Hi, we need a DeviceNet communication card for our thermo-chillers. The wafer-tool builders want to set temperatures and read alarms over their own bus, and at the moment our chiller only talks serial. It's an adapter board that slides into the option slot of the electrical bay, about 600 a year. A service tech must be able to swap it whole. Address (0 to 63) and data rate get set from the front, no laptop, and must be readable with the power off. We also need the usual red/green module and network lights.

The slot is fixed: two M3 tapped holes 112 mm apart on one level, with an opening 104 mm wide and 45 mm high centred between them. The front needn't seal or fill it. Keep everything within 135 mm wide, 40 mm high and 90 mm behind the mounting face, and under 160 g, because it ships hanging on those two screws. The bus cable ends in a standard M12 A-coded five-pin socket, so we need the male side, with at least 9 mm of thread clear of the front. At the back comes our 10-way ribbon, 2.54 mm pitch, whose socket is 14.5 mm high with its strain relief. It must latch. The ribbon brings 12 V and the RS-232 lines.

People pull on cables: allow 50 N straight out on the bus cable, 0.6 N m when its nut is tightened, and 30 N pushing the ribbon in. The bus supplies 11 to 25 V and sooner or later someone will wire it backwards, which must not kill the card. Bus and chiller electronics must be isolated for 500 V. The bay is dry, 0 to 50 °C, and the front gets wiped with alcohol.

## Design

## What the slot and the cables ask for

The card has a front that people read and screw a cable to, and a back that takes a ribbon. Three mechanical loads size it:

- 50 N outward on the bus plug, the worst case for the frame.
- 0.6 N m about the plug's axis.
- 30 N forward on the ribbon header.

The dials, lamps and plug must also line up with their openings in the front, so the chain of parts between board and front must be short.

## Choosing the layout

| Choice | Taken | Weighed against it |
|---|---|---|
| Frame | One sheet bent into faceplate and shelf | Separate plate and shelf, screwed together. The board already floats 0.2 mm in its 3.4 mm holes. A second such joint makes 0.4 mm, and the lamps' domes have only 0.34 mm round them in the plate |
| Bus plug | Soldered to the board, barrel passing through the plate | Plug fixed to the plate. It keeps cable pull off the solder, but needs five hand-made wires |
| Settings | Three ten-position rotary switches: tens, units, rate | An eight-way slide switch. It is smaller, but the address must be read in binary |
| Standoff fixing | Tapped collars drawn in the shelf | Nuts, which are four more loose parts and need a second tool; or threads in the plain sheet, which strip (below) |

The board is 98 x 60 x 1.6 mm and lies parallel to the shelf, on four standoffs. In the 104 mm opening that leaves 3 mm a side.

## A 1.2 mm frame that carries the cable pull

The plug's axis is 16.1 mm above the middle of the shelf sheet, so 50 N puts 0.8 N m into the bend. The plug sits well to the left, so I let the left 49 mm of the bend carry it all: 805 N mm / (49 x 1.2² / 6) = 68 MPa. The nut's torque is 0.6 N m / 88.5 mm = 6.8 N up on one side and down on the other. Taken wholly by the rear standoffs, 55.8 mm behind the bend, it adds 378 N mm / (49 x 1.2² / 6) = 32 MPa. Together that is 100 MPa, and stainless 304 yields at about 205 MPa.

The frame weighs about 81 g (10.1 cm³ x 8.0 g/cm³). In 1.5 mm sheet it would gain 20 g and take the card to the 160 g limit, so 1.2 mm stays. Stainless needs no plating on its punched edges.

The rear of the shelf has a notch 79 mm wide and 10.5 mm deep. It leaves the ribbon header's tails open from below, between two 9.5 mm tongues that carry the rear standoffs.

## Threads in thin sheet

The standoffs' M3 studs have a 0.75 mm undercut. In plain 1.2 mm sheet only 0.45 mm of thread would engage, less than one turn. A collar 0.8 mm high makes it 1.25 mm, or 2.5 turns.

- Tightening to 0.5 N m pulls 0.5 / (0.2 x 0.003) = 830 N.
- The brass thread shears at about π x 2.5 x 1.25 x 0.75 x 220 MPa = 1.6 kN.
- Without the collar that falls to about 0.6 kN, and the thread strips.
- The stud's 2.35 mm neck sees 830 N / 4.3 mm² = 190 MPa, plus twist. That it holds isn't shown: the torque must be checked with the standoff's maker before release.

The standoffs hold the board 6 mm above the shelf. The longest solder tails, the plug's legs, reach 2.5 mm below the board and clear the shelf by 3.5 mm. The M3 x 6 screws reach 3.4 mm into threads 4.5 mm deep.

## The plug's four legs

The legs stand 14.7 mm apart across the plug and 5 mm apart along it.

- Nut torque: 0.6 N m / 14.7 mm, shared by two legs, is 20 N each.
- Cable pull: 50 N x 8.7 mm / 5 mm, shared by two legs, is 44 N each.
- Worst leg: 64 N on 4.6 x 1.6 = 7.4 mm² of solder is 8.7 MPa.

That is moderate for a short pull, but solder creeps under a lasting one, so it goes on the test list.

The barrel has 0.5 mm of room all round in its 13 mm hole.

## Reading the front

The tens and units dials show through one 22.6 x 11 mm window, with the scales on their own cases. The model has only ticks there, so the switches must be ordered with the figures 0 to 9. The firmware takes the left dial as the tens; the other way round, address 36 would read as 63. The rate dial stands apart behind a 4.5 mm hole, which hides its scale. The overlay therefore carries ten ticks round it, engraved so that alcohol cannot wipe them off. Ticks alone would need a key, so 125, 250 and 500 (kbit/s) are engraved beside three of them, 1.75 mm high. The firmware takes the lowest tick as 125 and the next two, clockwise, as 250 and 500.

Each lamp's leads bend over a 5.4 mm spacer. That sets the lens axis 5.7 mm above the board, level with the dials.

## The ribbon's latches

The header has long latches. The socket is 14.5 mm high and the hooks close 14.9 mm above the bay floor. Opened by 40°, the levers lift the socket 3.2 mm.

Only the ten posts hold the header. The 30 N push acts 5.8 mm above the board's middle, and the post rows are 2.54 mm apart. That gives 69 N over five posts, or 14 N each.

## Two supplies that share no copper

Bus power passes a resettable fuse and a series diode, which blocks reversed wiring, and is then regulated to 5 V for the bus transceiver. The ribbon's 12 V feeds a second 5 V regulator for the controller and the RS-232 driver. Optocouplers carry the messages across a strip kept free of copper, at least 2 mm wide on all four layers. Of all this only the fuse and the connectors are in the model yet; the rest must be laid out.

I estimate 2.5 W of loss at most. Over both faces of the board, 0.0118 m² at about 10 W/m²K, that is a mean rise of 21 K.

## Pieces and how they are made at 600 a year

| Piece | Material | Process and what it asks |
|---|---|---|
| Bracket | Stainless steel 304, 1.2 mm | Turret punch, four drawn and tapped collars, one bend. Reliefs at both ends of the bend; die pockets for the front collars |
| Overlay | PET film, 0.5 mm | Laser engraved and cut. Openings 0.3 mm a side over the plate's |
| Board | FR4, four layers | Etched, drilled, routed. Surface parts on one face for a single reflow |
| Standoffs, screws, spring washers | Nickel-plated brass; zinc-plated steel | Bought, four of each |
| M12 plug | Nickel-plated brass, glass-filled PA6, gold-plated pins | Bought |
| Rotary switches, ribbon header | Mainly glass-filled PBT, phosphor bronze | Bought |
| Lamps and spacers | Epoxy, copper; PA6 | Bought, leads formed |
| Fuse, four-way option switch, revision sticker | Epoxy; PPS; PET | Bought |

None of the three made pieces needs a mould or a blanking die. The bracket does need a brake die with two pockets.

## Order of assembly

1. Reflow the surface parts, including the option switch.
2. Insert fuse, dials, spacers, lamps, header and plug. Solder them in a jig that copies the plate's openings.
3. Stick the overlay on the bracket and the sticker on the overlay.
4. Screw the standoffs into the shelf.
5. Lower the board 15 mm behind its place, then slide it forward so that the barrel enters the plate.
6. Fit washers and screws, then load the firmware and test.

## Check against the brief

| Target | Verdict |
|---|---|
| M3 holes 112 mm apart; 104 mm opening | Met: 3.5 mm holes at 112 mm; 98 mm wide behind the plate, with stud tips 20.05 mm below the holes where the opening gives 22.5 mm |
| 135 wide, 40 high, 90 mm behind the mounting face | Met: 122, 35.3 (with stud tips) and 79.4 mm (latches shut, their longest position) |
| Under 160 g | Met by estimate: 81 bracket + 17 board + 14 plug + 22 other pieces + about 6 surface parts = 140 g |
| 9 mm of thread clear of the front | Met: 9.9 mm of full thread before the overlay |
| Ribbon socket latches | Met: 0.4 mm of play under the hooks |
| 50 N pull, 0.6 N m | Frame met, 100 MPa with both at once; solder at 8.7 MPa to be tested |
| 30 N ribbon push | To be tested; 14 N a post |
| Address and rate set at the front, readable unpowered | Rate met: one dial with 125, 250 and 500 (kbit/s) engraved at the ticks that select them. Address open: two decimal dials, tens on the left, still without figures |
| Module and network lights | Two red/green lamps, network left and module right, but without labels, which the overlay must gain |
| 11 to 25 V, reversed wiring | To be laid out, then tested |
| 500 V isolation | To be laid out, then tested |
| 0 to 50 °C | To be tested: about 71 °C mean board temperature at the top end, regulators hotter |
| Alcohol wipes | To be tested; the ticks and figures are cut into the film |
| Swapped whole | Two screws and two connectors free it, if the ribbon has about 80 mm of slack to follow it out: please confirm |

Trade-offs I accept, unless marked open:

- The front left screw's head passes the barrel with 0.15 mm to spare on its way down. The board floats 0.2 mm, so hold it to the right meanwhile. It needs a driver with a shank of 5 mm or less.
- The stud tips hang 4.8 mm below the plate's lower edge, so wires must stay clear of them. Open: shorter studs, or your word on where the wires run.
- The overlay's 4.1 mm holes are smaller than the cabinet screws' heads, so the heads clamp on film. I limit these screws to 0.25 N m: 417 N each, against 41 N from the cable pull on the nearer one. The film may still relax, and the card ships hanging on these screws. Open: the overlay's holes must be made wider than the heads.
- The address dials can be set to 64 to 99, and the rate dial to seven ticks without a figure. The firmware rejects both: the card stays off the bus and its module lamp shows red.
- The bus wires have no separate surge suppressor and rely on the transceiver's own rating.

design.py (build123d, millimetres) builds the pieces and their assembly, and ends with product, the parts list, where each made piece names the folder of its shop programs. Its other words: bodies: what moves as one, the first standing still; joins: how the copies of a body hold; joints: a tree, each at 0 in the pose drawn; holds_by: the pair that keeps a setting, or hand, or load; stops: copies that meet at the end of a range; order: each copy with the way it comes from, and how far; show: about six seconds of the product at work; stands: false if it is held, hung or bolted down; mounted: what a wall, door or bench holds; part_of: the larger machine; yearly: how many are made in a year; spec: the ratings, loads, sizes and flows of such a product.

FILE: design.py
"""DeviceNet adapter card for a thermo-chiller: a circuit board on a bent bracket with a faceplate."""
import math

from build123d import *


# Standoffs, washers, screws
M3, M3_PITCH = 3, 0.5
STANDOFF_H, STANDOFF_STUD, STANDOFF_AF = 6, 6, 5.5
STANDOFF_DEPTH, UNDERCUT_L, UNDERCUT_D = 4.5, 0.75, 2.35  # female thread and the stud's undercut
WASHER_D, WASHER_BORE, WASHER_T = 5.6, 3.1, 1
SCREW_L, HEAD_D, HEAD_H = 6, 5.6, 2.4

# Bracket: the faceplate's front is y = 0, the studs' tips are z = 0
SHEET, BEND_R = 1.2, 1.2
PLATE_W, PLATE_H, CORNER = 122, 30.5, 1
SHELF_Z = STANDOFF_STUD - SHEET
PLATE_MID = SHELF_Z + PLATE_H / 2
NOTCH_W, NOTCH_D = 79, 10.5
RELIEF_W, RELIEF_H = 1.5, 3  # bend reliefs
COLLAR_H = 0.8  # the studs have no nuts: each holds in a tapped collar drawn under the shelf
FIX_PITCH, FIX_D = 112, 3.5  # two M3 screws hold the faceplate on the cabinet
PLUG_HOLE, RATE_HOLE, LAMP_HOLE = 13, 4.5, 3.5
WINDOW_W, WINDOW_H = 22.6, 11

# Overlay and revision sticker
FILM = 0.5  # thick enough to engrave
OVERLAY_INSET, OVERLAY_R, OVERLAY_PLAY = 0.5, 1, 0.3  # it lies on the flat above the bend, back from the edges and openings
OVERLAY_LOW, OVERLAY_HIGH = SHELF_Z + SHEET + BEND_R + OVERLAY_PLAY, SHELF_Z + PLATE_H - OVERLAY_INSET
OVERLAY_W, OVERLAY_H = PLATE_W - 2 * OVERLAY_INSET, OVERLAY_HIGH - OVERLAY_LOW
STEPS, TICK_FROM, TICK_TO, TICK_W, TICK_DEPTH = 10, 2.8, 3.6, 0.15, 0.3
RATES = {"125": (-2, -5.9), "250": (-5.8, -4.9), "500": (-7.3, -2.1)}  # kbit/s: lower left corners from the dial's axis, at the lowest tick and the next two clockwise
FIGURE_W, FIGURE_PITCH = 0.8, 1.2  # a figure is twice as high as wide
STROKES = {"0": [(0, 0), (1, 0), (1, 2), (0, 2), (0, 0)], "1": [(1, 0), (1, 2)],
           "2": [(0, 2), (1, 2), (1, 1), (0, 1), (0, 0), (1, 0)], "5": [(1, 2), (0, 2), (0, 1), (1, 1), (1, 0), (0, 0)]}
STICKER_W, STICKER_H, STICKER_T, STICKER_X = 8, 15, 0.1, -46.6

# Board
BOARD_W, BOARD_D, BOARD_T, BOARD_FRONT = 98, 60, 1.6, 3.2
BOARD_REAR = BOARD_FRONT + BOARD_D
BOARD_Z = STANDOFF_STUD + STANDOFF_H
DECK = BOARD_Z + BOARD_T  # the face that the parts stand on
MOUNT_PITCH, MOUNT_INSET, MOUNT_D = 88.5, 5, 3.4
MOUNTS = [(s * MOUNT_PITCH / 2, y) for y in (BOARD_FRONT + MOUNT_INSET, BOARD_REAR - MOUNT_INSET) for s in (-1, 1)]
GRID, TAIL = 2.54, 3.4  # pitch of the pins, and their length from the deck
TEST_POINTS, TEST_DRILL = [(-2.6, 18.7), (1.7, 18.7)], 0.7

# Network plug, IEC 61076-2-101: M12 x 1, A-coded, five pins of 1.0, four of them on a circle of 5
PLUG_AT, PLUG_AXIS = (-35.3, 13.2), 7.9
M12, M12_PITCH, M12_DEPTH = 12, 1, 0.5
BARREL_L, BARREL_PLAIN, BARREL_BORE = 24.2, 2.7, 9.6
NECK_D, RIM_D, RIM_L = 10.6, 12.4, 1.2
NOSE_D, NOSE_L, MOUTH_D, KEY_R, KEY_ANGLE = 10.6, 1.5, 8.3, 0.7, -45
MOUTH_DEPTH = 9
PIN_D, PIN_CIRCLE, PIN_SETBACK, PIN_ROW, PIN_DRILL = 1, 5, 2, 6.8, 1.25
PIN_SPOTS = [(0, -1), (1, 0), (0, 1), (-1, 0), (0, 0)]  # drain, V+, V-, CAN high, CAN low
PIN_FEET = [(u * PIN_CIRCLE / 2, PIN_ROW + v * GRID) for u, v in PIN_SPOTS]
HOLDER_W, HOLDER_D, HOLDER_H, HOLDER_T, HOLDER_R = 15.5, 11, 14.5, 0.8, 3.5
LEG_W, LEG_L, LEG_ROWS, LEG_DRILL = 1.5, 4.1, (4.6, 9.6), 1.9
LEG_FEET = [(s * (HOLDER_W - HOLDER_T) / 2, y) for s in (-1, 1) for y in LEG_ROWS]

# Rotary code switches: tens and units of the address, data rate
SWITCH_X, SWITCH_Y = (-11.4, 0, 16.3), 1.6
SWITCH_W, SWITCH_D, SWITCH_H, SWITCH_SEAM, SWITCH_SLOPE = 11.3, 13, 11.4, 6, (2.6, 3.5)
DIAL_AXIS, ROTOR_D, ROTOR_L = 5.7, 3.9, 4
DIAL_Z, WINDOW_X = DECK + DIAL_AXIS, (SWITCH_X[0] + SWITCH_X[1]) / 2
SWITCH_FEET = [(i * GRID, 7.5 + j * GRID) for j in (0, 1) for i in (-1, 0, 1)]
LEAD_D, LEAD_DRILL = 0.6, 0.9

# Status lamps, 3 mm, on the dials' line: network, module
LAMP_X, LAMP_Y = (30.9, 38), 5.3
LENS_D, LENS_L, FLANGE_D, FLANGE_L = 3, 5, 3.8, 1
LEAD_BED = 2  # length of lead cast into the lens
LAMP_PITCH, LAMP_ROW, LAMP_DRILL = 2, 5.2, 0.8
LAMP_FEET = [(i * LAMP_PITCH, LAMP_ROW) for i in (-1, 0, 1)]
SPACER_D, SPACER_H, SPACER_BORE = 5, DIAL_AXIS - LEAD_D / 2, 0.7  # the bent leads lie on the spacer, which sets the lamp's height

# Four-way slide switch for factory options, surface-mounted
OPTION_AT, OPTION_W, OPTION_D, OPTION_H = (-6, 54.3), 6.3, 5, 2.4
OPTION_WAYS = [(k - 1.5) * GRID / 2 for k in range(4)]
SLIDER, SLIDER_TRAVEL = 0.8, 1

# Resettable fuse
FUSE_AT, FUSE_W, FUSE_H, FUSE_T, FUSE_LIFT = (-27.6, 30.6), 11.2, 10.8, 1.6, 2.8
FUSE_FEET = [(0, -GRID), (0, GRID)]

# Ribbon header, IEC 60603-13: 2 x 5 posts 0.64 square at 2.54, room for a socket of 17.3 x 6.1, centre key;
# long latches, for a socket with strain relief, 14.5 high
HEADER_AT, HEADER_H, HEADER_AXIS = (22.9, 55), 9.2, 5
HEADER_HALF = [(0, 0), (15.5, 0), (15.5, 6), (11.6, 16.4), (8.6, 16.4), (7.2, 13.2), (0, 13.2)]
BAY_W, BAY_H, BAY_FLOOR, KEYWAY_W = 17.8, 6.4, 6.2, 4.3
TAIL_ROOM, RECESS, RECESS_Y = (13.6, 4.5, 7.2), (13, 4, 1.2), 2.9
NUT_AF, NUT_DEPTH, NUT_HOLE = 4.8, 3.5, 2.6
POST, POST_TIP, POST_ROW, POST_DRILL = 0.64, 12.6, 1.2, 1
POST_FEET = [(i * GRID, POST_ROW + j * GRID) for i in range(-2, 3) for j in (0, 1)]
PIVOT_X, PIVOT_Y, PIVOT_D = 10.8, 9.5, 1.4
HUB_T, HUB_L, GRIP_T, SLOT_W, SLOT_H = 5.4, 8.5, 3.4, 10.4, 5.6
HEEL, SPUR, SWING = 4.2, 4.2, 40  # heel and spur land on the slot's floor, shut and open
THROAT = [(-1.9, 0), (-1, -1.6), (-1, -2.6), (-1.7, BAY_FLOOR - PIVOT_Y)]  # room for the socket's corner as the heel lifts it
LEVER_OPEN = {-1: SWING, 1: 10}  # left, right

UP = (Align.CENTER, Align.CENTER, Align.MIN)
DOWN = (Align.CENTER, Align.CENTER, Align.MAX)

PLATE_HOLES = [(PLUG_AT[0], DECK + PLUG_AXIS, PLUG_HOLE), (SWITCH_X[2], DIAL_Z, RATE_HOLE),
               *[(x, DIAL_Z, LAMP_HOLE) for x in LAMP_X], *[(s * FIX_PITCH / 2, PLATE_MID, FIX_D) for s in (-1, 1)]]
# Leaded parts: where each stands, its feet and their drill
LEADED = {"plug": (PLUG_AT, PIN_FEET, PIN_DRILL), "holder": (PLUG_AT, LEG_FEET, LEG_DRILL),
          "header": (HEADER_AT, POST_FEET, POST_DRILL), "fuse": (FUSE_AT, FUSE_FEET, LEAD_DRILL),
          **{f"switch {n}": ((x, SWITCH_Y), SWITCH_FEET, LEAD_DRILL) for n, x in enumerate(SWITCH_X, 1)},
          **{f"lamp {n}": ((x, LAMP_Y), LAMP_FEET, LAMP_DRILL) for n, x in enumerate(LAMP_X, 1)}}


def front(y, z=0):
    """A sketch plane seen from the front, at depth y; it extrudes toward the viewer."""
    return Plane((0, y, z), x_dir=(1, 0, 0), z_dir=(0, -1, 0))


def openings(play=0):
    with BuildSketch() as cuts:
        for x, z, d in PLATE_HOLES:
            with Locations((x, z)):
                Circle(d / 2 + play)
        with Locations((WINDOW_X, DIAL_Z)):
            Rectangle(WINDOW_W + 2 * play, WINDOW_H + 2 * play)
    return cuts.sketch


def bent_wire(points, d, radius):
    with BuildPart() as wire:
        with BuildLine() as path:
            FilletPolyline(*points, radius=radius)
        with BuildSketch(Plane(points[0], z_dir=Vector(points[1]) - Vector(points[0]))):
            Circle(d / 2)
        sweep(path=path.wire())
    return wire.part


def make_bracket():
    outer = BEND_R + SHEET
    with BuildPart() as bracket:
        with BuildSketch(front(SHEET)) as plate:
            with Locations((0, PLATE_MID)):
                Rectangle(PLATE_W, PLATE_H)
            chamfer(plate.vertices(), CORNER)
            with Locations((0, SHELF_Z)):
                Rectangle(BOARD_W, 2 * outer, mode=Mode.SUBTRACT)
                with GridLocations(BOARD_W + RELIEF_W, 0, 2, 1):
                    Rectangle(RELIEF_W, 2 * RELIEF_H, mode=Mode.SUBTRACT)
            add(openings(), mode=Mode.SUBTRACT)
        extrude(amount=SHEET)
        with BuildSketch(Plane.YZ):  # the bend
            with Locations((outer, SHELF_Z + outer)):
                Circle(outer)
                Circle(BEND_R, mode=Mode.SUBTRACT)
                Rectangle(outer, outer, align=Align.MAX, mode=Mode.INTERSECT)
        extrude(amount=BOARD_W / 2, both=True)
        with BuildSketch(Plane.XY.offset(SHELF_Z)) as shelf:
            with Locations((0, BOARD_REAR)):
                Rectangle(BOARD_W, BOARD_REAR - outer, align=(Align.CENTER, Align.MAX))
                Rectangle(NOTCH_W, 2 * NOTCH_D, mode=Mode.SUBTRACT)
            chamfer(shelf.vertices().group_by(Axis.Y)[-1], CORNER)
        extrude(amount=SHEET)
        with Locations(*[(x, y, SHELF_Z) for x, y in MOUNTS]):
            Cylinder((M3 + SHEET) / 2, COLLAR_H, align=DOWN)
            Hole(M3 / 2)
    return bracket.part


def make_overlay():
    with BuildPart() as overlay:
        with BuildSketch(front(0)):
            with Locations((0, OVERLAY_LOW + OVERLAY_H / 2)):
                RectangleRounded(OVERLAY_W, OVERLAY_H, OVERLAY_R)
            add(openings(OVERLAY_PLAY), mode=Mode.SUBTRACT)
        extrude(amount=FILM)
        with BuildSketch(front(-FILM)):  # the data rate's ticks and figures
            with Locations((SWITCH_X[2], DIAL_Z)), PolarLocations((TICK_FROM + TICK_TO) / 2, STEPS, 90):
                Rectangle(TICK_TO - TICK_FROM, TICK_W)
            for rate, (x, z) in RATES.items():
                for n, figure in enumerate(rate):
                    for (u1, v1), (u2, v2) in zip(STROKES[figure], STROKES[figure][1:]):
                        with Locations((SWITCH_X[2] + x + n * FIGURE_PITCH + FIGURE_W * (u1 + u2) / 2, DIAL_Z + z + FIGURE_W * (v1 + v2) / 2)):
                            Rectangle(FIGURE_W * abs(u2 - u1) + TICK_W, FIGURE_W * abs(v2 - v1) + TICK_W)
        extrude(amount=-TICK_DEPTH, mode=Mode.SUBTRACT)
    return overlay.part


def make_sticker():
    with BuildPart() as sticker:
        with BuildSketch(front(0)):
            RectangleRounded(STICKER_W, STICKER_H, 0.5)
        extrude(amount=STICKER_T)
    return sticker.part


def make_board():
    with BuildPart() as board:
        with BuildSketch():
            with Locations((0, BOARD_FRONT + BOARD_D / 2)):
                Rectangle(BOARD_W, BOARD_D)
            for at, feet, drill in [*LEADED.values(), ((0, 0), MOUNTS, MOUNT_D), ((0, 0), TEST_POINTS, TEST_DRILL)]:
                with Locations(at), Locations(*feet):
                    Circle(drill / 2, mode=Mode.SUBTRACT)
        extrude(amount=BOARD_T)
    return board.part


def make_standoff():
    with BuildPart() as standoff:
        Cylinder(0.59 * STANDOFF_AF, STANDOFF_H, align=UP)
        chamfer(standoff.edges().filter_by(GeomType.CIRCLE), 0.4)
        with BuildSketch():
            RegularPolygon(STANDOFF_AF / 2, 6, major_radius=False, rotation=30)
        extrude(amount=STANDOFF_H, mode=Mode.INTERSECT)
        with Locations((0, 0, STANDOFF_H)):
            Hole(M3 / 2, STANDOFF_DEPTH)
        Cylinder(UNDERCUT_D / 2, UNDERCUT_L, align=DOWN)
        with Locations((0, 0, -UNDERCUT_L)):
            Cylinder(M3 / 2, STANDOFF_STUD - UNDERCUT_L, align=DOWN)
        chamfer(standoff.edges().group_by(Axis.Z)[0], 0.3)
    return standoff.part


def make_washer():
    with BuildPart() as washer:
        Cylinder(WASHER_D / 2, WASHER_T, align=UP)
        Hole(WASHER_BORE / 2)
        with Locations(Location((WASHER_D / 2, 0, WASHER_T / 2), (30, 0, 0))):  # the split
            Box(WASHER_D / 2, 0.2, 4 * WASHER_T, mode=Mode.SUBTRACT)
    return washer.part


def make_screw():
    with BuildPart() as screw:
        Cylinder(HEAD_D / 2, HEAD_H, align=UP)
        fillet(screw.edges().group_by(Axis.Z)[-1], 1.4)
        Cylinder(M3 / 2, SCREW_L, align=DOWN)
        chamfer(screw.edges().group_by(Axis.Z)[0], 0.35)
        for plane in (Plane.XZ, Plane.YZ):  # cross recess
            with BuildSketch(plane):
                Polygon((-0.5, 0.8), (0.5, 0.8), (1.5, HEAD_H), (-1.5, HEAD_H), align=None)
            extrude(amount=0.35, both=True, mode=Mode.SUBTRACT)
    return screw.part


def make_plug_holder():
    with BuildPart() as holder:
        Box(HOLDER_W, HOLDER_D, HOLDER_H, align=(Align.CENTER, Align.MIN, Align.MIN))
        fillet(holder.edges().filter_by(Axis.Z).group_by(Axis.Y)[0], HOLDER_T + 0.3)
        fillet(holder.edges().filter_by(Axis.X).group_by(Axis.Y)[-1].sort_by(Axis.Z)[-1], HOLDER_R)
        with BuildSketch():
            with Locations((0, HOLDER_T)):
                RectangleRounded(HOLDER_W - 2 * HOLDER_T, 2 * HOLDER_D, 0.3, align=(Align.CENTER, Align.MIN))
        extrude(amount=HOLDER_H, mode=Mode.SUBTRACT)
        with Locations(front(0, PLUG_AXIS)):
            Hole(NECK_D / 2)
        with Locations(*LEG_FEET):
            Box(HOLDER_T, LEG_W, LEG_L, align=DOWN)
        fillet(holder.edges().filter_by(Axis.X).group_by(Axis.Z)[0], 0.6)
    return holder.part


def make_plug_shell():
    r = M12 / 2
    with BuildPart() as turn:  # one turn of the thread's groove
        with BuildSketch(Plane.XZ):
            Polygon((r - M12_DEPTH, -0.12), (r + 0.05, -0.44), (r + 0.05, 0.44), (r - M12_DEPTH, 0.12), align=None)
        sweep(path=Helix(M12_PITCH, M12_PITCH, r, mode=Mode.PRIVATE), is_frenet=True)
    with BuildPart() as shell:
        with Locations(front(0, PLUG_AXIS)):
            Cylinder(M12 / 2, BARREL_L, align=UP)
            chamfer(shell.edges().group_by(Axis.Y)[0], 0.6)
            Cylinder(NECK_D / 2, HOLDER_T, align=DOWN)
        for k in range(math.ceil((BARREL_L - BARREL_PLAIN) / M12_PITCH)):
            add(front(-BARREL_PLAIN - k * M12_PITCH, PLUG_AXIS) * turn.part, mode=Mode.SUBTRACT)
        with Locations(front(HOLDER_T, PLUG_AXIS)):  # the rim is swaged over the holder
            Cylinder(RIM_D / 2, RIM_L, align=DOWN)
            Hole(BARREL_BORE / 2)
    return shell.part


def make_plug_insert():
    mouth = -BARREL_L - NOSE_L
    with BuildPart() as insert:
        with Locations(front(mouth, PLUG_AXIS)):
            Cylinder(NOSE_D / 2, NOSE_L, align=DOWN)
            chamfer(insert.edges().group_by(Axis.Y)[0], 0.2)
            Cylinder(BARREL_BORE / 2, HOLDER_T + RIM_L - mouth, align=DOWN)
            with Locations(*[(u * PIN_CIRCLE / 2, v * PIN_CIRCLE / 2) for u, v in PIN_SPOTS]):
                Hole(PIN_D / 2)
        with BuildSketch(front(mouth, PLUG_AXIS)):
            Circle(MOUTH_D / 2)
            with PolarLocations(MOUTH_D / 2, 1, KEY_ANGLE):  # key of the A coding
                Circle(KEY_R, mode=Mode.SUBTRACT)
        extrude(amount=-MOUTH_DEPTH, mode=Mode.SUBTRACT)
    return insert.part


def make_plug_pins():
    with BuildPart() as pins:
        for (x, y), (_, v) in zip(PIN_FEET, PIN_SPOTS):
            z = PLUG_AXIS + v * PIN_CIRCLE / 2
            add(bent_wire([(x, PIN_SETBACK - BARREL_L - NOSE_L, z), (x, y, z), (x, y, -TAIL)], PIN_D, 1.5))
        fillet(pins.edges().group_by(Axis.Y)[0], 0.4)
    return pins.part


def make_switch_case():
    with BuildPart() as case:
        with BuildSketch(Plane.YZ):
            Polygon((0, 0), (SWITCH_D, 0), (SWITCH_D, SWITCH_H - SWITCH_SLOPE[1]), (SWITCH_D - SWITCH_SLOPE[0], SWITCH_H), (0, SWITCH_H), align=None)
        extrude(amount=SWITCH_W / 2, both=True)
        chamfer(case.faces().sort_by(Axis.Y)[0].edges(), 0.2)
        with BuildSketch(front(SWITCH_SEAM, SWITCH_H / 2)):  # seam between the switch and its angle base
            Rectangle(SWITCH_W, SWITCH_H)
            Rectangle(SWITCH_W - 0.3, SWITCH_H - 0.3, mode=Mode.SUBTRACT)
        extrude(amount=0.15, mode=Mode.SUBTRACT)
        with Locations((0, 10.5, 6.2)), GridLocations(SWITCH_W, 0, 2, 1):  # latch windows
            Box(1.2, 2, 1.6, mode=Mode.SUBTRACT)
        with Locations(front(0, DIAL_AXIS)):
            Hole(ROTOR_D / 2 + 0.05, ROTOR_L)
            with PolarLocations(2.9, STEPS, 90):  # ticks
                Box(1.2, 0.25, 0.4, mode=Mode.SUBTRACT)
    return case.part


def make_switch_rotor():
    with BuildPart() as rotor:
        with Locations(front(0)):
            Cylinder(ROTOR_D / 2, ROTOR_L, align=DOWN)
        with BuildSketch(front(0)):  # screwdriver slot with its pointer
            Rectangle(0.6, 2.8)
            Polygon((0, -1.75), (0.6, -1), (-0.6, -1), align=None)
        extrude(amount=-1, mode=Mode.SUBTRACT)
    return rotor.part


def straight_leads(feet):
    with BuildPart() as leads:
        with Locations(*feet):
            Cylinder(LEAD_D / 2, TAIL, align=DOWN)
    return leads.part


def make_switch_pins():
    return straight_leads(SWITCH_FEET)


def make_lamp_lens():
    with BuildPart() as lens:
        with Locations(front(0, DIAL_AXIS)):
            Cylinder(LENS_D / 2, LENS_L, align=UP)
            fillet(lens.edges().group_by(Axis.Y)[0], 1.4)
            Cylinder(FLANGE_D / 2, FLANGE_L, align=UP)
            with Locations(*[(x / 2, 0) for x, _ in LAMP_FEET]):
                Cylinder(LEAD_D / 2, LEAD_BED, align=UP, mode=Mode.SUBTRACT)
    return lens.part


def make_lamp_leads():
    with BuildPart() as leads:
        for x, y in LAMP_FEET:
            spread = [(x / 2, 0.8, DIAL_AXIS), (x, 2, DIAL_AXIS)] if x else []
            add(bent_wire([(x / 2, -LEAD_BED, DIAL_AXIS), *spread, (x, y, DIAL_AXIS), (x, y, -TAIL)], LEAD_D, 0.8))
    return leads.part


def make_lamp_spacer():
    with BuildPart() as spacer:
        with BuildSketch():
            Circle(SPACER_D / 2)
            Circle(SPACER_BORE / 2, mode=Mode.SUBTRACT)
            with PolarLocations(SPACER_D / 2, 2):  # grooves for the outer leads
                SlotCenterToCenter(SPACER_D - 2 * LAMP_PITCH, SPACER_BORE, mode=Mode.SUBTRACT)
        extrude(amount=SPACER_H)
        with Locations((0, 0, SPACER_H)), GridLocations(LAMP_PITCH, 0, len(LAMP_FEET), 1):  # room for the bends
            Cone(SPACER_BORE / 2, SPACER_BORE, SPACER_BORE / 2, align=DOWN, mode=Mode.SUBTRACT)
    return spacer.part


def make_fuse_body():
    with BuildPart() as fuse:
        with Locations((0, 0, FUSE_LIFT)):
            Box(FUSE_T, FUSE_W, FUSE_H, align=UP)
        fillet(fuse.edges(), 0.6)
        with Locations(*FUSE_FEET):  # the coat runs down the leads
            Cone(0.45, 0.7, FUSE_LIFT + 1, align=UP)
        for side, (_, y) in zip((-1, 1), FUSE_FEET):  # and swells over them, one on each face
            with Locations(Location((side * 0.5, y / 2, FUSE_LIFT + 4), (side * 18, 0, 0))):
                Cylinder(0.65, 6)
    return fuse.part


def make_fuse_leads():
    return straight_leads(FUSE_FEET)


def make_option_switch():
    with BuildPart() as body:
        Box(OPTION_W, OPTION_D, OPTION_H, align=UP)
        with Locations(*[(x, 0, OPTION_H) for x in OPTION_WAYS]):
            Box(SLIDER + 0.06, SLIDER + SLIDER_TRAVEL, SLIDER, align=DOWN, mode=Mode.SUBTRACT)
    return body.part


def make_option_leads():
    with BuildPart() as leads:
        with Locations(*[(x, s * (OPTION_D + LEAD_D) / 2) for x in OPTION_WAYS for s in (-1, 1)]):
            Box(0.45, LEAD_D, 1, align=UP)
    return leads.part


def make_option_slider():
    with BuildPart() as slider:
        Box(SLIDER, SLIDER, SLIDER, align=DOWN)
    return slider.part


def make_header_housing():
    deep = HEADER_HALF[3][1]
    with BuildPart() as housing:
        with BuildSketch():
            Polygon(*HEADER_HALF, align=None)
            mirror(about=Plane.YZ)
        extrude(amount=HEADER_H)
        with Locations(front(BAY_FLOOR, HEADER_AXIS)):  # the socket's bay
            Box(BAY_W, BAY_H, deep, align=DOWN, mode=Mode.SUBTRACT)
        with Locations(front(BAY_FLOOR, HEADER_H)):
            Box(KEYWAY_W, BAY_H, deep, align=DOWN, mode=Mode.SUBTRACT)
        with Locations(front(PIVOT_Y - HEEL, HEADER_AXIS)), GridLocations(2 * PIVOT_X, 0, 2, 1):  # the levers' slots
            Box(SLOT_W, SLOT_H, deep, align=DOWN, mode=Mode.SUBTRACT)
        with Locations(front(BOARD_REAR - HEADER_AT[1])):  # behind the board, the lower wall is as thin as the upper
            Box(BOARD_W, 2 * (2 * HEADER_AXIS - HEADER_H), deep, align=DOWN, mode=Mode.SUBTRACT)
        Box(*TAIL_ROOM, align=(Align.CENTER, Align.MIN, Align.MIN), mode=Mode.SUBTRACT)
        with Locations((0, RECESS_Y, HEADER_H)):
            Box(*RECESS, align=DOWN, mode=Mode.SUBTRACT)
        with BuildSketch(Plane.XY.offset(HEADER_H)):  # nut pockets
            with Locations((0, NUT_AF / 2)), GridLocations(2 * PIVOT_X, 0, 2, 1):
                RegularPolygon(NUT_AF / 2, 6, major_radius=False, rotation=30)
                Rectangle(NUT_AF, NUT_AF / 2, align=(Align.CENTER, Align.MAX))
        extrude(amount=-NUT_DEPTH, mode=Mode.SUBTRACT)
        with GridLocations(2 * PIVOT_X, 0, 2, 1):
            with Locations((0, NUT_AF / 2)):
                Hole(NUT_HOLE / 2)
            with Locations((0, PIVOT_Y)):
                Hole(PIVOT_D / 2)
        add(make_header_posts(), mode=Mode.SUBTRACT)
    return housing.part


def make_header_posts():
    with BuildPart() as posts:
        for x, y in POST_FEET:
            z = HEADER_AXIS + GRID / 2 - (y - POST_ROW)
            with BuildSketch(Plane.YZ.offset(x)):
                with BuildLine():
                    FilletPolyline((POST_TIP, z), (y, z), (y, -TAIL), radius=0.7)
                trace(line_width=POST)
            extrude(amount=POST / 2, both=True)
    return posts.part


def make_header_lever():
    """Shut, about its pivot: the heel lies under the socket and the hook over its back."""
    swing, floor = math.radians(SWING), BAY_FLOOR - PIVOT_Y
    spur = (SPUR, (SPUR * math.sin(swing) - HEEL) / math.cos(swing))
    hook, tip = Vector(-3.2, 12.6), Vector(3.8, 16.1)
    with BuildPart() as lever:
        with BuildSketch():
            Polygon((-3.8, floor), (-3.2, -HEEL), (0, -HEEL), spur, (1.5, HUB_L), (1.5, 11), (3.9, 14.2), tip, hook,
                    (-3, 11.6), (-0.6, 11.6), (-0.6, HUB_L), (-1.9, 7), *THROAT, align=None)
            Circle(PIVOT_D / 2 + 0.03, mode=Mode.SUBTRACT)
            with Locations(*[hook + (tip - hook) * k / 10 for k in range(2, 10)]):  # thumb grooves
                Circle(0.22, mode=Mode.SUBTRACT)
        extrude(amount=HUB_T / 2, both=True)
        with Locations(*[(0, HUB_L, s * (HUB_T + GRIP_T) / 4) for s in (-1, 1)]):
            Box(12, 12, (HUB_T - GRIP_T) / 2, align=(Align.CENTER, Align.MIN, Align.CENTER), mode=Mode.SUBTRACT)
    return lever.part


def make_header_pivot():
    with BuildPart() as pivot:
        Cylinder(PIVOT_D / 2, HEADER_H, align=UP)
        Hole(PIVOT_D / 2 - 0.3)
    return pivot.part


def on_deck(x, y, z=0):
    return Location((x, y, DECK + z))


PIVOTS = {side: (HEADER_AT[0] + side * PIVOT_X, HEADER_AT[1] + PIVOT_Y) for side in LEVER_OPEN}

if __name__ == "__main__":
    standoff, washer, screw = make_standoff(), make_washer(), make_screw()
    case, rotor, switch_pins = make_switch_case(), make_switch_rotor(), make_switch_pins()
    lens, lamp_leads, lever, pivot = make_lamp_lens(), make_lamp_leads(), make_header_lever(), make_header_pivot()
    slider, spacer = make_option_slider(), make_lamp_spacer()
    assembly = Compound(children=[
        Location() * make_bracket(),  # Bracket-1
        Location() * make_overlay(),  # Overlay-1
        Location((STICKER_X, -FILM, PLATE_MID)) * make_sticker(),  # Sticker-1
        *[Location((x, y, STANDOFF_STUD)) * standoff for x, y in MOUNTS],  # Standoff
        Location((0, 0, BOARD_Z)) * make_board(),  # Board-1
        *[on_deck(x, y) * washer for x, y in MOUNTS],  # Spring washer
        *[on_deck(x, y, WASHER_T) * screw for x, y in MOUNTS],  # Screw
        on_deck(*PLUG_AT) * make_plug_holder(),  # Plug holder-1
        on_deck(*PLUG_AT) * make_plug_shell(),  # Plug shell-1
        on_deck(*PLUG_AT) * make_plug_insert(),  # Plug insert-1
        on_deck(*PLUG_AT) * make_plug_pins(),  # Plug pins-1
        *[on_deck(x, SWITCH_Y) * case for x in SWITCH_X],  # Switch case
        *[on_deck(x, SWITCH_Y, DIAL_AXIS) * rotor for x in SWITCH_X],  # Switch rotor
        *[on_deck(x, SWITCH_Y) * switch_pins for x in SWITCH_X],  # Switch pins
        *[on_deck(x, LAMP_Y) * lens for x in LAMP_X],  # LED lens
        *[on_deck(x, LAMP_Y) * lamp_leads for x in LAMP_X],  # LED leads
        *[on_deck(x, LAMP_Y + LAMP_ROW) * spacer for x in LAMP_X],  # LED spacer
        on_deck(*OPTION_AT) * make_option_switch(),  # Option switch-1
        on_deck(*OPTION_AT) * make_option_leads(),  # Option leads-1
        *[on_deck(*OPTION_AT, OPTION_H) * Location((x, SLIDER_TRAVEL / 2)) * slider for x in OPTION_WAYS],  # Option slider
        on_deck(*FUSE_AT) * make_fuse_body(),  # Fuse body-1
        on_deck(*FUSE_AT) * make_fuse_leads(),  # Fuse leads-1
        on_deck(*HEADER_AT) * make_header_housing(),  # Header housing-1
        on_deck(*HEADER_AT) * make_header_posts(),  # Header posts-1
        *[on_deck(*at) * pivot for at in PIVOTS.values()],  # Header pivot
        *[on_deck(*at, HEADER_AXIS) * Rot(0, 90 - 90 * side, 0) * Rot(0, 0, -LEVER_OPEN[side]) * lever for side, at in PIVOTS.items()],  # Header lever
    ])


def copies(name, count):
    return [f"{name}-{n}" for n in range(1, count + 1)]


def thread(male, d, pitch, start, end):
    return {"male": male, "d": d, "pitch": pitch, "from": start, "to": end}


def from_above(names, travel=15):
    return {"put": names, "from": [0, 0, 1], "travel": travel}


PLUG = "M12 A-coded male connector, 5 pins, right-angle board mount, 60 V 4 A"
SWITCH = "rotary code switch, BCD, 10 detents, right-angle, 11 mm, 5 V 100 mA"
LAMP = "LED 3 mm red/green, common anode, 2 V 20 mA, leads formed"
OPTION = "slide switch, 4 ways, 1.27 mm, surface mount, 6 V 100 mA"
FUSE = "resettable PTC fuse, radial, 60 V 0.9 A"
HEADER = "ribbon header 2 x 5, 2.54 mm, right-angle, with long eject latches for a socket with strain relief, 1 A"
DIALS, LEVERS = ("tens", "units", "rate"), {-1: "left lever", 1: "right lever"}

product = {
    "name": "DeviceNet adapter board for a thermo-chiller",
    "yearly": 600,
    "part_of": "thermo-chiller",
    "stands": False,
    "mounted": ["Bracket-1"],
    "pieces": {
        "Bracket": {"folder": "bracket", "material": "stainless steel 304", "finish": "stainless steel",
                    "threads": [thread(False, M3, M3_PITCH, [x, y, SHELF_Z + SHEET], [x, y, SHELF_Z - COLLAR_H]) for x, y in MOUNTS]},
        "Overlay": {"folder": "overlay", "material": "PET", "finish": "#cdc3b8 plastic"},
        "Board": {"folder": "board", "material": "FR4", "finish": "green"},
        "Sticker": {"bought": "self-adhesive polyester label 8 x 15", "material": "PET", "finish": "white plastic", "grams": 0.02},
        "Standoff": {"bought": "male-female hexagon standoff M3 x 6 + 6, 5.5 across flats, nickel-plated brass", "material": "brass", "finish": "nickel", "grams": 1.4,
                     "threads": [thread(True, M3, M3_PITCH, [0, 0, -UNDERCUT_L], [0, 0, -STANDOFF_STUD]),
                                 thread(False, M3, M3_PITCH, [0, 0, STANDOFF_H], [0, 0, STANDOFF_H - STANDOFF_DEPTH])]},
        "Spring washer": {"bought": "spring lock washer M3, DIN 7980, square section, 3.1 x 5.6 x 1", "material": "zinc steel", "finish": "zinc steel", "grams": 0.1},
        "Screw": {"bought": "ISO7045 M3x6", "finish": "zinc steel"},
        "Plug holder": {"bought": PLUG, "material": "brass, nickel plated", "finish": "nickel", "grams": 3},
        "Plug shell": {"bought": PLUG, "material": "brass, nickel plated", "finish": "nickel", "grams": 7.2,
                       "threads": [thread(True, M12, M12_PITCH, [0, -BARREL_PLAIN, PLUG_AXIS], [0, -BARREL_L, PLUG_AXIS])]},
        "Plug insert": {"bought": PLUG, "material": "PA6-GF30", "finish": "#7f89bd plastic", "grams": 2},
        "Plug pins": {"bought": PLUG, "material": "brass, gold plated", "finish": "gold", "grams": 1.4},
        "Switch case": {"bought": SWITCH, "material": "PBT-GF30", "finish": "#eec20c plastic", "grams": 1.8},
        "Switch rotor": {"bought": SWITCH, "material": "acetal (POM)", "finish": "white plastic", "grams": 0.1},
        "Switch pins": {"bought": SWITCH, "material": "phosphor bronze", "finish": "tinned", "grams": 0.05},
        "LED lens": {"bought": LAMP, "material": "epoxy", "finish": "clear", "grams": 0.05},
        "LED leads": {"bought": LAMP, "material": "copper", "finish": "tinned", "grams": 0.1},
        "LED spacer": {"bought": f"LED spacer for three leads, round, {SPACER_D} x {SPACER_H:.1f}, nylon", "material": "PA6", "finish": "black plastic", "grams": 0.11},
        "Option switch": {"bought": OPTION, "material": "PPS-GF40", "finish": "black plastic", "grams": 0.12},
        "Option leads": {"bought": OPTION, "material": "phosphor bronze", "finish": "tinned", "grams": 0.02},
        "Option slider": {"bought": OPTION, "material": "PA6", "finish": "white plastic", "grams": 0.001},
        "Fuse body": {"bought": FUSE, "material": "epoxy", "finish": "#d09a14 plastic", "grams": 0.4},
        "Fuse leads": {"bought": FUSE, "material": "copper", "finish": "tinned", "grams": 0.02},
        "Header housing": {"bought": HEADER, "material": "PBT-GF30 V0", "finish": "black plastic", "grams": 2.4},
        "Header posts": {"bought": HEADER, "material": "phosphor bronze", "finish": "gold", "grams": 0.7},
        "Header pivot": {"bought": HEADER, "material": "stainless steel 304", "finish": "stainless steel", "grams": 0.07},
        "Header lever": {"bought": HEADER, "material": "PBT-GF30 V0", "finish": "black plastic", "grams": 0.6},
    },
    "bodies": {"card": ["Bracket-1"], **{name: [f"Switch rotor-{n}"] for n, name in enumerate(DIALS, 1)},
               **{name: [name] for name in copies("Option slider", 4)},
               **{name: [f"Header lever-{n}"] for n, name in enumerate(LEVERS.values(), 1)}},
    "joins": [["Overlay-1", "Bracket-1", "glue"], ["Sticker-1", "Overlay-1", "glue"],  # self-adhesive backs, drawn without the adhesive
              ["Plug insert-1", "Plug shell-1", "press"],  # comes pressed in and keyed, drawn size on size
              *[[f"LED lens-{n}", f"LED leads-{n}", "glue"] for n in (1, 2)],  # the lens is cast on its leads
              *[[leads, "Board-1", "solder"] for leads in ["Plug holder-1", "Plug pins-1", "Header posts-1", "Fuse leads-1", "Option leads-1",
                                                          *copies("Switch pins", 3), *copies("LED leads", 2)]]],
    "joints": [  # the switches' detents and the levers' pivot friction lie undrawn inside the bought units: holds_by names the halves
        *[{"name": name, "type": "hinge", "on": "card", "moves": name, "at": [x, SWITCH_Y, DIAL_Z], "axis": [0, 1, 0],
           "holds_by": [f"Switch case-{n}", f"Switch rotor-{n}"]} for n, (name, x) in enumerate(zip(DIALS, SWITCH_X), 1)],
        *[{"name": f"option {n}", "type": "slide", "on": "card", "moves": name, "at": [OPTION_AT[0] + x, OPTION_AT[1], DECK + OPTION_H], "axis": [0, -1, 0],
           "range": [0, SLIDER_TRAVEL], "holds_by": ["Option switch-1", name]} for n, (name, x) in enumerate(zip(copies("Option slider", 4), OPTION_WAYS), 1)],
        *[{"name": name, "type": "hinge", "on": "card", "moves": name, "at": [*PIVOTS[side], DECK + HEADER_AXIS], "axis": [0, 0, -side],
           "range": [-LEVER_OPEN[side], SWING - LEVER_OPEN[side]], "holds_by": ["Header housing-1", f"Header lever-{n}"]}
          for n, (side, name) in enumerate(LEVERS.items(), 1)]],
    "stops": [{"joint": name, "at": end - LEVER_OPEN[side], "between": [f"Header lever-{n}", "Header housing-1"]}
              for n, (side, name) in enumerate(LEVERS.items(), 1) for end in (0, SWING)],
    "order": [
        {"group": "board", "steps": [
            {"put": ["Board-1"]},
            from_above(["Option switch-1", "Option leads-1", *copies("Option slider", 4)]),
            from_above(["Fuse body-1", "Fuse leads-1"]),
            *[from_above([f"Switch case-{n}", f"Switch rotor-{n}", f"Switch pins-{n}"]) for n in (1, 2, 3)],
            from_above(copies("LED spacer", 2)),
            *[from_above([f"LED lens-{n}", f"LED leads-{n}"]) for n in (1, 2)],
            from_above(["Header housing-1", "Header posts-1", *copies("Header pivot", 2), *copies("Header lever", 2)]),
            from_above(["Plug holder-1", "Plug shell-1", "Plug insert-1", "Plug pins-1"], 20)]},
        {"put": ["Bracket-1"]},
        {"put": ["Overlay-1"], "from": [0, -1, 0], "travel": 10},
        {"put": ["Sticker-1"], "from": [0, -1, 0], "travel": 10},
        from_above(copies("Standoff", 4), 40),
        {"put": ["@board"], "path": [[0, 15, 0], [0, 0, 30]]},
        from_above(copies("Spring washer", 4), 25),
        from_above(copies("Screw", 4), 30)],
    "show": [{"move": {"left lever": -LEVER_OPEN[-1], "right lever": -LEVER_OPEN[1]}, "seconds": 1.5},
             {"move": {"tens": 6 * 360 / STEPS}, "seconds": 1}, {"move": {"units": 3 * 360 / STEPS}, "seconds": 1},
             {"move": {"rate": 2 * 360 / STEPS}, "seconds": 1}, {"light": True, "seconds": 1.5}],
    # The volts are the bus's; the logic side takes 12 V from the chiller, and the watts are both together
    "spec": {"size": [PLATE_W, None, SHELF_Z + PLATE_H], "grams": 140, "volts": 24, "watts": 2.5, "range_c": [0, 50],
             "loads": [{"on": "Plug shell-1", "newtons": 50, "way": [0, -1, 0]}, {"on": "Header housing-1", "newtons": 30, "way": [0, -1, 0]}],
             "mates": [["Plug shell-1", "M12x1", [PLUG_AT[0], PLUG_AT[1] - BARREL_L, DECK + PLUG_AXIS], [0, -1, 0]],
                       ["Bracket-1", f"holes {FIX_PITCH}"], ["Header housing-1", "IEC 60603-13 10-way socket with strain relief, 14.5 high"]]},
}
